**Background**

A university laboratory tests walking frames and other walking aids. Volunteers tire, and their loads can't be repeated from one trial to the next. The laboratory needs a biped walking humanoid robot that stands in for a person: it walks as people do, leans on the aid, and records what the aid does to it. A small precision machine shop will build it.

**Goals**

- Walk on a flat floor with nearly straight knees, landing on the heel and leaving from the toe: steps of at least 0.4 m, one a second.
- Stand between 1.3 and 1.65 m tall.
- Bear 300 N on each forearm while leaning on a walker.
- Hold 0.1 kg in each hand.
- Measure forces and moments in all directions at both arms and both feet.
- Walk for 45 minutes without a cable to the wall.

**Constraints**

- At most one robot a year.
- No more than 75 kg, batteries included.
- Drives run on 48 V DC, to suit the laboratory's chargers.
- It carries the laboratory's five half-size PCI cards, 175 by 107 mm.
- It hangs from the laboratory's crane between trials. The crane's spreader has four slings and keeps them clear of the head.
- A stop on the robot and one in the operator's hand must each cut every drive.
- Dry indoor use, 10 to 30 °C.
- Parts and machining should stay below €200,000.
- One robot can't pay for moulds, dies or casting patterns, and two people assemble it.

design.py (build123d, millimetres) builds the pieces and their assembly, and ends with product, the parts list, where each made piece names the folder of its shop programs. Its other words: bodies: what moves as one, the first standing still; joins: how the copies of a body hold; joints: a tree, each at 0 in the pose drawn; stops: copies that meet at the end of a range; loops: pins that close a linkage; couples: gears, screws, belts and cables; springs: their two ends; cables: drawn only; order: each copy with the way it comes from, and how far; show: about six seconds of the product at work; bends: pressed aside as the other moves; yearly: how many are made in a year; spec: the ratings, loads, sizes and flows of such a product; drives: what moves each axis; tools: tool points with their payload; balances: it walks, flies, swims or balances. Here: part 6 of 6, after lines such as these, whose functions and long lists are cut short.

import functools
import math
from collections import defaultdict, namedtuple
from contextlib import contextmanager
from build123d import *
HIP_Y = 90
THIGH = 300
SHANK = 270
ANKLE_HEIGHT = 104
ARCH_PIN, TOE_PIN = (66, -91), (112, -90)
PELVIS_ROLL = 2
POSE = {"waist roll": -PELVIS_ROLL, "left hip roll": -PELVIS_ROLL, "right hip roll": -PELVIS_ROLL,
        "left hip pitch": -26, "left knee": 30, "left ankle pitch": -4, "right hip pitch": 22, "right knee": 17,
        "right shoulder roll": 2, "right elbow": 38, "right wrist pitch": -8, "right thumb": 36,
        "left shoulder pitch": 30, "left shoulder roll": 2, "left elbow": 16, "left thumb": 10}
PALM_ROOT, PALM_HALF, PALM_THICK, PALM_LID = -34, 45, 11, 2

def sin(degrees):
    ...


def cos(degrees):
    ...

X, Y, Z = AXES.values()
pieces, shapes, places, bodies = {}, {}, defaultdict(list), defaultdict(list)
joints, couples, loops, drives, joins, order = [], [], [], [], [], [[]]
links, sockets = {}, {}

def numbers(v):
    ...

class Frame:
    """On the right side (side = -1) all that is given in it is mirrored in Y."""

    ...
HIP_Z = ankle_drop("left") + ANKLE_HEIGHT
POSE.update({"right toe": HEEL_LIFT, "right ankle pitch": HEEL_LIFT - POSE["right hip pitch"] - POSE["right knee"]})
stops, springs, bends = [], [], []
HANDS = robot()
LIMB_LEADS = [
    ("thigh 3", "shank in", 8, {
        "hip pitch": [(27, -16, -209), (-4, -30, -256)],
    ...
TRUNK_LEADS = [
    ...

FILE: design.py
    ("right card 2", "right leg channels", 7, {"trunk roll": [(-232, -32, 118)]}),
    ("right card 3", "right arm channels", 7, {"trunk roll": [(-240, -48, 120)]}),
    ("trunk card 3", "trunk channels", 7, {"trunk roll": [(-239, 6, 118)]}),
    ("receiver 1", "right arm pairs", 3, {"trunk roll": [(-240, -10, 115)]}),
    ("receiver 2", "right leg pairs", 3, {"trunk roll": [(-250, 8, 118)]}),
    ("receiver 3", "left leg pairs", 3, {"trunk roll": [(-252, 44, 118)]}),
    ("receiver 4", "left arm pairs", 3, {"trunk roll": [(-258, 60, 118)]})]
# A loom has two tails in the rack, for the power board and for the signal board, which run in one sleeve from the rack's gland or window on.
# By limb: its diameter, the socket and the way in the rack of each tail, and the way that they share.
SIGNAL_TAIL = 7
LOOMS = {
    "right leg": (13, ("right thigh in", [(-177, -61, 29)]), ("right thigh signals 1", [(-221, -52, 86), (-190, -63, 77)]), {
        "trunk roll": [(-174, -70, -2, -Z), (-174, -70, -32, -Z), (-201, -69, -104), (-275, -55, -169), (-337, -21, -264), (-303, -26, -362)],
        "right hip pitch": [(-121, 20, -241), (-12, -16, -173, X), (8, -16, -173, X)]}),
    "left leg": (13, ("left thigh in", [(-177, -20, 32)]), ("left thigh signals 1", [(-222, 17, 85), (-190, -2, 73)]), {
        "trunk roll": [(-174, -32, -2, -Z), (-174, -32, -32, -Z), (-196, -14, -142), (-241, 66, -289)],
        "left hip pitch": [(-145, 34, -158), (-12, 16, -173, X), (8, 16, -173, X)]}),
    "left arm": (8, ("left arm in", [(-183, 55, 77), (-200, 69, 136), (-189, 70, 236)]), ("left arm signals 2", [(-219, 73, 123), (-204, 76, 230)]), {
        "trunk roll": [(-151, 80, 264, X), (-104, 79, 266), (-87, 75, 244), (-96, 71, 216)]}),
    "right arm": (8, ("right arm in", [(-206, -50, 108), (-197, -64, 216)]), ("right arm signals 2", [(-238, -60, 131), (-194, -71, 221)]), {
        "trunk roll": [(-151, -80, 264, X), (-103, -77, 267), (-86, -73, 245), (-95, -70, 217)]}),
    "trunk": (9, ("trunk in", [(-200, 42, 113), (-207, 63, 200), (-190, 74, 277)]), ("trunk signals 1", [(-235, 40, 115), (-222, 64, 200), (-200, 72, 280)]), {
        "trunk roll": [(-151, 80, 301, X), (-108, 71, 268), (-108, 43, 181), (-120, 15, 132)]})}

TRUNK_LEADS += [(f"{limb} {plug}", end, across, {**way, "trunk roll": tail + way["trunk roll"]})
                for limb, (d, power, signals, way) in LOOMS.items() for plug, across, (end, tail) in (("loom", d, power), ("signals", SIGNAL_TAIL, signals))]


def cable(side, start, end, d, way):
    """It runs smoothly through its points; in a gland or slot it has the direction that is given."""
    find = lambda table, name: table.get(f"{side} {name}") or table[name]
    frames = {name: Frame(find(links, name).body, find(links, name).place, -1 if side == "right" else 1) for name in way}
    stations = [(*find(sockets, start), None), *[(frame.body, frame.point(*p[:3]), p[3:] and frame.way(p[3])) for name, frame in frames.items() for p in way[name]], (*find(sockets, end), None)]
    chords = [(b[1] - a[1]).normalized() for a, b in zip(stations, stations[1:])]
    return {"d": d, "finish": "black rubber",
            "through": [[body, numbers(point), numbers(given or (before + after).normalized())] for (body, point, given), before, after in zip(stations, chords[:1] + chords, chords + chords[-1:])]}


# Motor rail, 48 V, 8 A in walking and 100 A peak: two 24 V 9 Ah packs in series, each with its fuse -> 10 mm2 leads, bolted to the power board's
#   studs (plus M5, minus M4) -> contactor -> an 80 V fuse for each loom, and a plug keyed to it: legs 30 A, trunk 20 A, arms 10 A. It feeds every
#   driver, the fingers' too, which hold their motors to 12 V. A suppressor diode takes what the motors feed back when the contactor opens.
# Stop circuit, 48 V 0.15 A: 3 A fuse -> stop button -> pendant socket (the operator's stop on its cord, or a bridging plug) -> the guard board's
#   watchdog relay, which drops 45 ms after the computer's last pulse -> relay K1, which the key's start position pulls in and which then holds
#   itself. K1 charges the bus through 4.7 ohms; K2 pulls in on the charged bus and closes the contactor. Each of the three contacts cuts all
#   drives, and they stay off until the key is turned to start again.
# Guard board, 5 V from the trunk card, which meets no higher voltage: one line takes the pulse, and three tell the card that the bus is live (so a
#   welded contactor shows), and that the motor packs and the logic packs have over a tenth of their charge. It senses the logic packs at the
#   converter's input terminals, and joins the two rails' returns.
# Logic rail, 24 V 5 A: two 24 V 4 Ah packs, side by side -> key switch -> converter -> 5 V 12 A and 12 V 4 A for the computer, 12 V for the
#   backpack's fan, and 5 V through the signal board, with a resettable 1.1 A fuse for each loom, for encoders, home sensors and force sensors.
#   The processor's fan runs from the CPU board, which watches its speed.
# Charging socket: one pair to the motor packs (5 A fuse on the power board), one to the logic packs (at the key switch's battery terminals).
# The signal board joins each loom's signal tail to its card and to the receiver (two pairs for a force sensor). An axis has four lines: set value,
#   two counts and home. The left card serves the left leg and arm (15 of its 16 channels), the right card the right ones, the trunk card 9.
#   Leg loom (2 x 4 mm2) -> thigh junction, whose outlets are fused at 15 A -> 2 x 1.5 mm2 to the 30 A drivers of hip yaw, hip roll, hip pitch and knee
#     (12 A at most), and to the shank board -> 30 A drivers of ankle pitch and ankle roll, and the foot's force sensor.
#   Arm loom (2 x 1 mm2) -> arm junction on the rack, whose outlets are fused at 5 A -> a lead of its own (2 x 0.5 mm2 and its axes' lines) to each
#     of the 15 A drivers of shoulder roll, shoulder yaw and elbow (2 A at most), to the arm's force sensor, and to the 3 A triple drivers of forearm
#     yaw, wrist pitch and wrist roll, and of the three finger motors.
#   Trunk loom (2 x 2.5 mm2) -> trunk junction, fused at 15 A -> 30 A drivers of waist roll, trunk pitch and trunk roll, 15 A drivers of waist yaw
#     and both shoulder pitches, and the 3 A triple driver of the neck.
# Each motor's lead carries its armature, its encoder and its home sensor, whose three cores leave it as a branch at the motor's plug. The gyro goes
# to the trunk card, the antenna to the computer; its lead and the fan's have a loop that lets the cover come off. The robot has no brakes.
# The leads that cross a hip, a shoulder or the waist have a loop there, with slack for each joint's whole range: behind the thigh, between rack and
#   truss, and beside the yoke
# The leg looms hang from the backpack: with the trunk bent far over they allow less than the waist's whole turn, and the controller stops it sooner
# Each lead ends in a keyed, latching plug whose hood grips its sheath, or on a stud in a covered ring lug; these are not drawn
cables = [*[cable(side, *lead) for side in ("left", "right") for lead in LIMB_LEADS], *[cable("", *lead) for lead in TRUNK_LEADS]]


def placed(name):
    """All copies of a piece."""
    shape = shapes[name]()
    return [place * shape for place in places[name]]


if __name__ == "__main__":
    assembly = Compound(children=[
        *placed("Pelvis tray"),  # Pelvis tray
        *placed("Saddle rear leg"),  # Saddle rear leg
        *placed("Gear case 17 100"),  # Gear case 17 100
        *placed("Flexspline 17 100"),  # Flexspline 17 100
        *placed("Wave generator 17 100"),  # Wave generator 17 100
        *placed("Cap screw M4x14"),  # Cap screw M4x14
        *placed("Waist rear plate"),  # Waist rear plate
        *placed("Cap screw M3x12"),  # Cap screw M3x12
        *placed("Tie bar"),  # Tie bar
        *placed("Button screw M4x14"),  # Button screw M4x14
        *placed("Pulley 3GT 72T bore 8"),  # Pulley 3GT 72T bore 8
        *placed("Set screw M3x20"),  # Set screw M3x20
        *placed("Motor 90 W"),  # Motor 90 W
        *placed("Rotor 90 W"),  # Rotor 90 W
        *placed("Motor pulley 3GT 18T bore 6"),  # Motor pulley 3GT 18T bore 6
        *placed("Set screw M3x4"),  # Set screw M3x4
        *placed("Waist roll belt"),  # Waist roll belt
        *placed("Cap screw M2.5x10"),  # Cap screw M2.5x10
        *placed("Waist front plate"),  # Waist front plate
        *placed("Saddle front leg"),  # Saddle front leg
        *placed("Grooved pin"),  # Grooved pin
        *placed("Bearing 6802 outer ring"),  # Bearing 6802 outer ring
        *placed("Bearing 6802 inner ring"),  # Bearing 6802 inner ring
        *placed("Large trunnion"),  # Large trunnion
        *placed("Cap screw M4x18"),  # Cap screw M4x18
        *placed("Home sensor"),  # Home sensor
        *placed("Cap screw M2x6"),  # Cap screw M2x6
        *placed("Button screw M4x16"),  # Button screw M4x16
        *placed("Dowel 3x24"),  # Dowel 3x24
        *placed("Cap screw M4x20"),  # Cap screw M4x20
        *placed("Hip cross"),  # Hip cross
        *placed("Gear case 20 100"),  # Gear case 20 100
        *placed("Flexspline 20 100"),  # Flexspline 20 100
        *placed("Wave generator 20 100"),  # Wave generator 20 100
        *placed("Cap screw M5x14"),  # Cap screw M5x14
        *placed("Gear case 20 160"),  # Gear case 20 160
        *placed("Flexspline 20 160"),  # Flexspline 20 160
        *placed("Wave generator 20 160"),  # Wave generator 20 160
        *placed("Hip front plate"),  # Hip front plate
        *placed("Cap screw M4x12"),  # Cap screw M4x12
        *placed("Hip top"),  # Hip top
        *placed("Gear case 17W 100"),  # Gear case 17W 100
        *placed("Flexspline 17W 100"),  # Flexspline 17W 100
        *placed("Wave generator 17W 100"),  # Wave generator 17W 100
        *placed("Dowel 3x10"),  # Dowel 3x10
        *placed("Cap screw M5x12"),  # Cap screw M5x12
        *placed("Hip rear plate"),  # Hip rear plate
        *placed("Dowel 3x18"),  # Dowel 3x18
        *placed("Cap screw M4x16"),  # Cap screw M4x16
        *placed("Pulley 3GT 60T bore 8"),  # Pulley 3GT 60T bore 8
        *placed("Motor 150 W"),  # Motor 150 W
        *placed("Rotor 150 W"),  # Rotor 150 W
        *placed("Motor pulley 3GT 20T bore 6"),  # Motor pulley 3GT 20T bore 6
        *placed("Set screw M3x5"),  # Set screw M3x5
        *placed("Idler post"),  # Idler post
        *placed("Idler"),  # Idler
        *placed("Hip roll belt"),  # Hip roll belt
        *placed("Cap screw M3x10"),  # Cap screw M3x10
        *placed("Left thigh outer plate"),  # Left thigh outer plate
        *placed("Pulley 3GT 40T bore 8"),  # Pulley 3GT 40T bore 8
        *placed("Set screw M3x14"),  # Set screw M3x14
        *placed("Hip pitch belt"),  # Hip pitch belt
        *placed("Thigh web"),  # Thigh web
        *placed("Junction board"),  # Junction board
        *placed("Cap screw M3x8"),  # Cap screw M3x8
        *placed("Thigh bar"),  # Thigh bar
        *placed("Cable gland"),  # Cable gland
        *placed("Gland nut"),  # Gland nut
        *placed("Dowel 3x16"),  # Dowel 3x16
        *placed("Button screw M4x18"),  # Button screw M4x18
        *placed("Ankle cross"),  # Ankle cross
        *placed("Left ankle rear plate"),  # Left ankle rear plate
        *placed("Pulley 3GT 28T bore 8"),  # Pulley 3GT 28T bore 8
        *placed("Set screw M3x8"),  # Set screw M3x8
        *placed("Ankle roll belt"),  # Ankle roll belt
        *placed("Ankle front plate"),  # Ankle front plate
        *placed("Bearing 6002 outer ring"),  # Bearing 6002 outer ring
        *placed("Bearing 6002 inner ring"),  # Bearing 6002 inner ring
        *placed("Heavy trunnion"),  # Heavy trunnion
        *placed("Cap screw M5x20"),  # Cap screw M5x20
        *placed("Ankle floor"),  # Ankle floor
        *placed("Foot force sensor"),  # Foot force sensor
        *placed("Heel"),  # Heel
        *placed("Dowel 3x12"),  # Dowel 3x12
        *placed("Dowel 3x14"),  # Dowel 3x14
        *placed("Instep"),  # Instep
        *placed("Arch buffer"),  # Arch buffer
        *placed("Dowel 8x90"),  # Dowel 8x90
        *placed("Left toe spring"),  # Left toe spring
        *placed("Toe"),  # Toe
        *placed("Toe bumper"),  # Toe bumper
        *placed("Heel pad"),  # Heel pad
        *placed("Ball pad"),  # Ball pad
        *placed("Toe pad"),  # Toe pad
        *placed("Left shank outer plate"),  # Left shank outer plate
        *placed("Ankle pitch belt"),  # Ankle pitch belt
        *placed("Shank web"),  # Shank web
        *placed("Large driver"),  # Large driver
        *placed("Left knee lug"),  # Left knee lug
        *placed("Cap screw M5x16"),  # Cap screw M5x16
        *placed("Knee deck"),  # Knee deck
        *placed("Shank board"),  # Shank board
        *placed("Knee guard"),  # Knee guard
        *placed("Left shank inner plate"),  # Left shank inner plate
        *placed("Button screw M4x12"),  # Button screw M4x12
        *placed("Ankle buffer"),  # Ankle buffer
        *placed("Shin cover"),  # Shin cover
        *placed("Tapping screw 2.9x13"),  # Tapping screw 2.9x13
        *placed("Pulley 3GT 48T bore 8"),  # Pulley 3GT 48T bore 8
        *placed("Set screw M3x18"),  # Set screw M3x18
        *placed("Knee belt"),  # Knee belt
        *placed("Left thigh inner plate"),  # Left thigh inner plate
        *placed("Thigh cover"),  # Thigh cover
        *placed("Hip pitch belt cover"),  # Hip pitch belt cover
        *placed("Knee belt cover"),  # Knee belt cover
        *placed("Tapping screw 2.9x16"),  # Tapping screw 2.9x16
        *placed("Home probe 17W"),  # Home probe 17W
        *placed("Pulley 2GT 44T bore 6"),  # Pulley 2GT 44T bore 6
        *placed("Set screw M3x10"),  # Set screw M3x10
        *placed("Motor 60 W"),  # Motor 60 W
        *placed("Rotor 60 W"),  # Rotor 60 W
        *placed("Motor pulley 2GT 22T bore 4"),  # Motor pulley 2GT 22T bore 4
        *placed("Hip yaw belt"),  # Hip yaw belt
        *placed("Right thigh outer plate"),  # Right thigh outer plate
        *placed("Right ankle rear plate"),  # Right ankle rear plate
        *placed("Right toe spring"),  # Right toe spring
        *placed("Right shank outer plate"),  # Right shank outer plate
        *placed("Right knee lug"),  # Right knee lug
        *placed("Right shank inner plate"),  # Right shank inner plate
        *placed("Right thigh inner plate"),  # Right thigh inner plate
        *placed("Yoke base"),  # Yoke base
        *placed("Cap screw M4x10"),  # Cap screw M4x10
        *placed("Saddle"),  # Saddle
        *placed("Pulley 2GT 60T bore 6"),  # Pulley 2GT 60T bore 6
        *placed("Motor bridge 22"),  # Motor bridge 22
        *placed("Motor 22 W"),  # Motor 22 W
        *placed("Rotor 22 W"),  # Rotor 22 W
        *placed("Motor pulley 2GT 20T bore 3"),  # Motor pulley 2GT 20T bore 3
        *placed("Waist yaw belt"),  # Waist yaw belt
        *placed("Cap screw M3x25"),  # Cap screw M3x25
        *placed("Trunk cross"),  # Trunk cross
        *placed("Rear truss"),  # Rear truss
        *placed("Trunk roll belt"),  # Trunk roll belt
        *placed("Right cheek"),  # Right cheek
        *placed("Trunk pitch belt"),  # Trunk pitch belt
        *placed("Yoke tie"),  # Yoke tie
        *placed("Cap screw M5x18"),  # Cap screw M5x18
        *placed("Left cheek"),  # Left cheek
        *placed("Gear case 5W 100"),  # Gear case 5W 100
        *placed("Flexspline 5W 100"),  # Flexspline 5W 100
        *placed("Wave generator 5W 100"),  # Wave generator 5W 100
        *placed("Pulley 1.5GT 36T bore 3"),  # Pulley 1.5GT 36T bore 3
        *placed("Set screw M2x6"),  # Set screw M2x6
        *placed("Left wrist block"),  # Left wrist block
        *placed("Gear case 5 100"),  # Gear case 5 100
        *placed("Flexspline 5 100"),  # Flexspline 5 100
        *placed("Wave generator 5 100"),  # Wave generator 5 100
        *placed("Tongue"),  # Tongue
        *placed("Cap screw M2x8"),  # Cap screw M2x8
        *placed("Home probe 5"),  # Home probe 5
        *placed("Wrist outer plate"),  # Wrist outer plate
        *placed("Pulley 1.5GT 44T bore 3"),  # Pulley 1.5GT 44T bore 3
        *placed("Set screw M2x8"),  # Set screw M2x8
        *placed("Motor 4.5 W"),  # Motor 4.5 W
        *placed("Rotor 4.5 W"),  # Rotor 4.5 W
        *placed("Motor pulley 1.5GT 18T bore 2"),  # Motor pulley 1.5GT 18T bore 2
        *placed("Set screw M2x2.5"),  # Set screw M2x2.5
        *placed("Wrist pitch belt"),  # Wrist pitch belt
        *placed("Cap screw M1.6x5"),  # Cap screw M1.6x5
        *placed("Wrist inner plate"),  # Wrist inner plate
        *placed("Bearing 684 outer ring"),  # Bearing 684 outer ring
        *placed("Bearing 684 inner ring"),  # Bearing 684 inner ring
        *placed("Small trunnion"),  # Small trunnion
        *placed("Cap screw M2x14"),  # Cap screw M2x14
        *placed("Wrist roll belt"),  # Wrist roll belt
        *placed("Home probe 5W"),  # Home probe 5W
        *placed("Motor bridge 4"),  # Motor bridge 4
        *placed("Motor 4.5 W side plug"),  # Motor 4.5 W side plug
        *placed("Rotor 4.5 W side plug"),  # Rotor 4.5 W side plug
        *placed("Forearm yaw belt"),  # Forearm yaw belt
        *placed("Top frame"),  # Top frame
        *placed("Cap screw M2.5x14"),  # Cap screw M2.5x14
        *placed("Front truss"),  # Front truss
        *placed("Gyro"),  # Gyro
        *placed("Lifting eye"),  # Lifting eye
        *placed("Sensor flange"),  # Sensor flange
        *placed("Gear case 11W 100"),  # Gear case 11W 100
        *placed("Flexspline 11W 100"),  # Flexspline 11W 100
        *placed("Wave generator 11W 100"),  # Wave generator 11W 100
        *placed("Pulley 2GT 22T bore 6"),  # Pulley 2GT 22T bore 6
        *placed("Set screw M3x3"),  # Set screw M3x3
        *placed("Arm force sensor"),  # Arm force sensor
        *placed("Cap screw M3x16"),  # Cap screw M3x16
        *placed("Arm drum"),  # Arm drum
        *placed("Home probe 11W"),  # Home probe 11W
        *placed("Motor 22 W side plug"),  # Motor 22 W side plug
        *placed("Rotor 22 W side plug"),  # Rotor 22 W side plug
        *placed("Motor pulley 2GT 22T bore 3"),  # Motor pulley 2GT 22T bore 3
        *placed("Shoulder yaw belt"),  # Shoulder yaw belt
        *placed("Arm head"),  # Arm head
        *placed("Gear case 11 100"),  # Gear case 11 100
        *placed("Flexspline 11 100"),  # Flexspline 11 100
        *placed("Wave generator 11 100"),  # Wave generator 11 100
        *placed("Arm web"),  # Arm web
        *placed("Small driver"),  # Small driver
        *placed("Cap screw M3x5"),  # Cap screw M3x5
        *placed("Cable clamp"),  # Cable clamp
        *placed("Drum hood"),  # Drum hood
        *placed("Button screw M3x8"),  # Button screw M3x8
        *placed("Elbow head"),  # Elbow head
        *placed("Cage disc"),  # Cage disc
        *placed("Cage rod"),  # Cage rod
        *placed("Forearm drum"),  # Forearm drum
        *placed("Cage web"),  # Cage web
        *placed("Triple driver"),  # Triple driver
        *placed("Elbow block"),  # Elbow block
        *placed("Grommet 6"),  # Grommet 6
        *placed("Gear case 14 100"),  # Gear case 14 100
        *placed("Flexspline 14 100"),  # Flexspline 14 100
        *placed("Wave generator 14 100"),  # Wave generator 14 100
        *placed("Elbow outer plate"),  # Elbow outer plate
        *placed("Pulley 2GT 72T bore 6"),  # Pulley 2GT 72T bore 6
        *placed("Elbow belt"),  # Elbow belt
        *placed("Elbow inner plate"),  # Elbow inner plate
        *placed("Cap screw M3x14"),  # Cap screw M3x14
        *placed("Bearing 6800 outer ring"),  # Bearing 6800 outer ring
        *placed("Bearing 6800 inner ring"),  # Bearing 6800 inner ring
        *placed("Medium trunnion"),  # Medium trunnion
        *placed("Cap screw M3x20"),  # Cap screw M3x20
        *placed("Finger pulley"),  # Finger pulley
        *placed("Belt shim"),  # Belt shim
        *placed("Left palm"),  # Left palm
        *placed("Knurled pin 2x10"),  # Knurled pin 2x10
        *placed("Finger root"),  # Finger root
        *placed("Long finger tip"),  # Long finger tip
        *placed("Knurled pin 2x14"),  # Knurled pin 2x14
        *placed("Long finger grip"),  # Long finger grip
        *placed("Finger link"),  # Finger link
        *placed("Headed pin 2x5"),  # Headed pin 2x5
        *placed("Knurled pin 2x5"),  # Knurled pin 2x5
        *placed("Finger motor"),  # Finger motor
        *placed("Finger motor shaft"),  # Finger motor shaft
        *placed("First fingers belt"),  # First fingers belt
        *placed("Knuckle shaft"),  # Knuckle shaft
        *placed("Short finger tip"),  # Short finger tip
        *placed("Short finger grip"),  # Short finger grip
        *placed("Last fingers belt"),  # Last fingers belt
        *placed("Thumb"),  # Thumb
        *placed("Left palm lid"),  # Left palm lid
        *placed("Palm grip"),  # Palm grip
        *placed("Left fork front plate"),  # Left fork front plate
        *placed("Motor pulley 2GT 16T bore 3"),  # Motor pulley 2GT 16T bore 3
        *placed("Shoulder roll belt"),  # Shoulder roll belt
        *placed("Left fork base"),  # Left fork base
        *placed("Shoulder plate"),  # Shoulder plate
        *placed("Home probe 14"),  # Home probe 14
        *placed("Pulley 2GT 66T bore 6"),  # Pulley 2GT 66T bore 6
        *placed("Set screw M3x16"),  # Set screw M3x16
        *placed("Motor bridge 60"),  # Motor bridge 60
        *placed("Motor 60 W side plug"),  # Motor 60 W side plug
        *placed("Rotor 60 W side plug"),  # Rotor 60 W side plug
        *placed("Cap screw M2.5x8"),  # Cap screw M2.5x8
        *placed("Motor pulley 2GT 20T bore 4"),  # Motor pulley 2GT 20T bore 4
        *placed("Shoulder pitch belt"),  # Shoulder pitch belt
        *placed("Left fork rear plate"),  # Left fork rear plate
        *placed("Cap screw M3x22"),  # Cap screw M3x22
        *placed("Left shoulder cover"),  # Left shoulder cover
        *placed("Cap screw M3x30"),  # Cap screw M3x30
        *placed("Right wrist block"),  # Right wrist block
        *placed("Right palm"),  # Right palm
        *placed("Right palm lid"),  # Right palm lid
        *placed("Right fork front plate"),  # Right fork front plate
        *placed("Right fork base"),  # Right fork base
        *placed("Right fork rear plate"),  # Right fork rear plate
        *placed("Right shoulder cover"),  # Right shoulder cover
        *placed("Battery shelf"),  # Battery shelf
        *placed("Motor battery"),  # Motor battery
        *placed("Button screw M4x10"),  # Button screw M4x10
        *placed("Chest post"),  # Chest post
        *placed("Stud M5x20"),  # Stud M5x20
        *placed("Board spacer"),  # Board spacer
        *placed("Rack post"),  # Rack post
        *placed("Rack"),  # Rack
        *placed("Grommet 30"),  # Grommet 30
        *placed("Backplane"),  # Backplane
        *placed("Power board"),  # Power board
        *placed("Guard board"),  # Guard board
        *placed("Converter"),  # Converter
        *placed("Button screw M3x6"),  # Button screw M3x6
        *placed("Contactor"),  # Contactor
        *placed("CPU board"),  # CPU board
        *placed("Interface board"),  # Interface board
        *placed("Sensor receiver"),  # Sensor receiver
        *placed("Cap screw M3x6"),  # Cap screw M3x6
        *placed("CPU fan"),  # CPU fan
        *placed("Logic battery"),  # Logic battery
        *placed("Board pillar"),  # Board pillar
        *placed("Signal board"),  # Signal board
        *placed("Switch panel"),  # Switch panel
        *placed("Stop button"),  # Stop button
        *placed("Panel nut M22"),  # Panel nut M22
        *placed("Key switch"),  # Key switch
        *placed("Pendant socket"),  # Pendant socket
        *placed("Charging socket"),  # Charging socket
        *placed("Button screw M4x6"),  # Button screw M4x6
        *placed("Backpack cover"),  # Backpack cover
        *placed("Antenna"),  # Antenna
        *placed("Panel nut M8"),  # Panel nut M8
        *placed("Pack fan"),  # Pack fan
        *placed("Tapping screw 2.9x22"),  # Tapping screw 2.9x22
        *placed("Chest cover"),  # Chest cover
        *placed("Head"),  # Head
    ])


# A foot's way: where its ankle would stand on a flat foot, the toe's lift and the heel's angle.
SWING = [(-330, 14, 31), (-244, 22, 21), (-107, 24, 10), (25, 35, -3), (124, 40, -7), (172, 36, -7), (159, 18, -3), (113, 3, 0)]
STANCE = [(113 - 57 * k, 3, heel) for k, heel in enumerate((0, 0, 0, 0, 1, 7, 17, 31), 1)]
BEAT = 0.125


def leg_angles(side, x, lift, heel):
    """Hip, knee, ankle and toe for one place of the foot."""
    ahead = x + TOE_PIN[0] - TOE_PIN[0] * cos(heel) - TOE_PIN[1] * sin(heel)
    height = ANKLE_HEIGHT + TOE_PIN[1] + lift + TOE_PIN[0] * sin(heel) - TOE_PIN[1] * cos(heel)
    drop = HIP_Z + (1 if side == "left" else -1) * HIP_Y * sin(PELVIS_ROLL) - height
    knee = math.degrees(math.acos(min(1, (ahead ** 2 + drop ** 2 - THIGH ** 2 - SHANK ** 2) / (2 * THIGH * SHANK))))
    hip = -math.degrees(math.atan2(ahead, drop) + math.atan2(SHANK * sin(knee), THIGH + SHANK * cos(knee)))
    return {f"{side} hip pitch": hip, f"{side} knee": knee, f"{side} ankle pitch": heel - hip - knee, f"{side} toe": max(0, heel - max(0, lift - 12))}


def stride(k):
    """One of the sixteen beats of a double step, in degrees from upright standing."""
    phase, cycle = 22.5 * (k + 1), SWING + STANCE
    angles = {**leg_angles("right", *cycle[k % 16]), **leg_angles("left", *cycle[k % 16 - 8]), "waist roll": 4 * sin(phase) - PELVIS_ROLL, "waist yaw": 6 * (cos(phase) - 1) + 6 * min(1, k / 3),
              "trunk roll": -6 * sin(phase), "trunk pitch": 3 * abs(sin(phase))}
    for side, s in (("left", 1), ("right", -1)):
        aloft = max(0, -s * sin(phase))
        angles.update({f"{side} hip roll": 3 * aloft - PELVIS_ROLL, f"{side} ankle roll": 3 * aloft, f"{side} hip yaw": 8 * aloft,
                       f"{side} shoulder pitch": 12 + 16 * s * cos(phase), f"{side} shoulder roll": 8, f"{side} elbow": 27 - 11 * s * cos(phase)})
    return angles


GREETING = [(0.8, {"right shoulder pitch": -65, "right shoulder roll": 25, "right elbow": 90, "right forearm yaw": 70, "right thumb": 0, "neck yaw": -35, "neck pitch": 8, "waist yaw": -15}),
            (0.4, {"right shoulder yaw": 30, "right wrist pitch": 20, "right wrist roll": -25, "neck roll": 10}),
            (0.4, {"right shoulder yaw": -15, "right wrist pitch": -20, "right wrist roll": 15, "neck roll": -10}),
            (0.4, {"right first fingers": 70, "right last fingers": 70, "right thumb": 45, "right shoulder yaw": 0, "trunk pitch": 12})]


def show():
    beats, held = [], {}
    for seconds, angles in [*[(BEAT, stride(k)) for k in range(32)], *GREETING]:
        held.update({name: round(angle - POSE.get(name, 0), 2) for name, angle in angles.items()})
        beats.append({"move": dict(held), "seconds": seconds, "steady": seconds == BEAT})
    return [*beats, {"move": dict.fromkeys(held, 0), "seconds": 0.8}]


product = {
    "name": "WABIAN-2R walking humanoid robot",
    "yearly": 1,
    "pieces": pieces,
    "bodies": dict(bodies),
    "joins": joins,
    "joints": joints,
    "stops": stops,
    "loops": loops,
    "couples": couples,
    "springs": springs,
    "bends": bends,
    "drives": drives,
    "cables": cables,
    "order": order[0],
    "tools": [{"on": f"{side} palm-1", "at": numbers(wrist.point(0, -PALM_THICK, -90)), "payload_kg": 0.1} for side, wrist in zip(("Left", "Right"), HANDS)],
    "balances": True,
    "spec": {"grams": 64000, "volts": 48, "loads": [{"on": f"Forearm drum-{k}", "newtons": 300, "way": [0, 0, 1]} for k in (2, 3)]},  # leaning on a walker
    "show": show(),
}
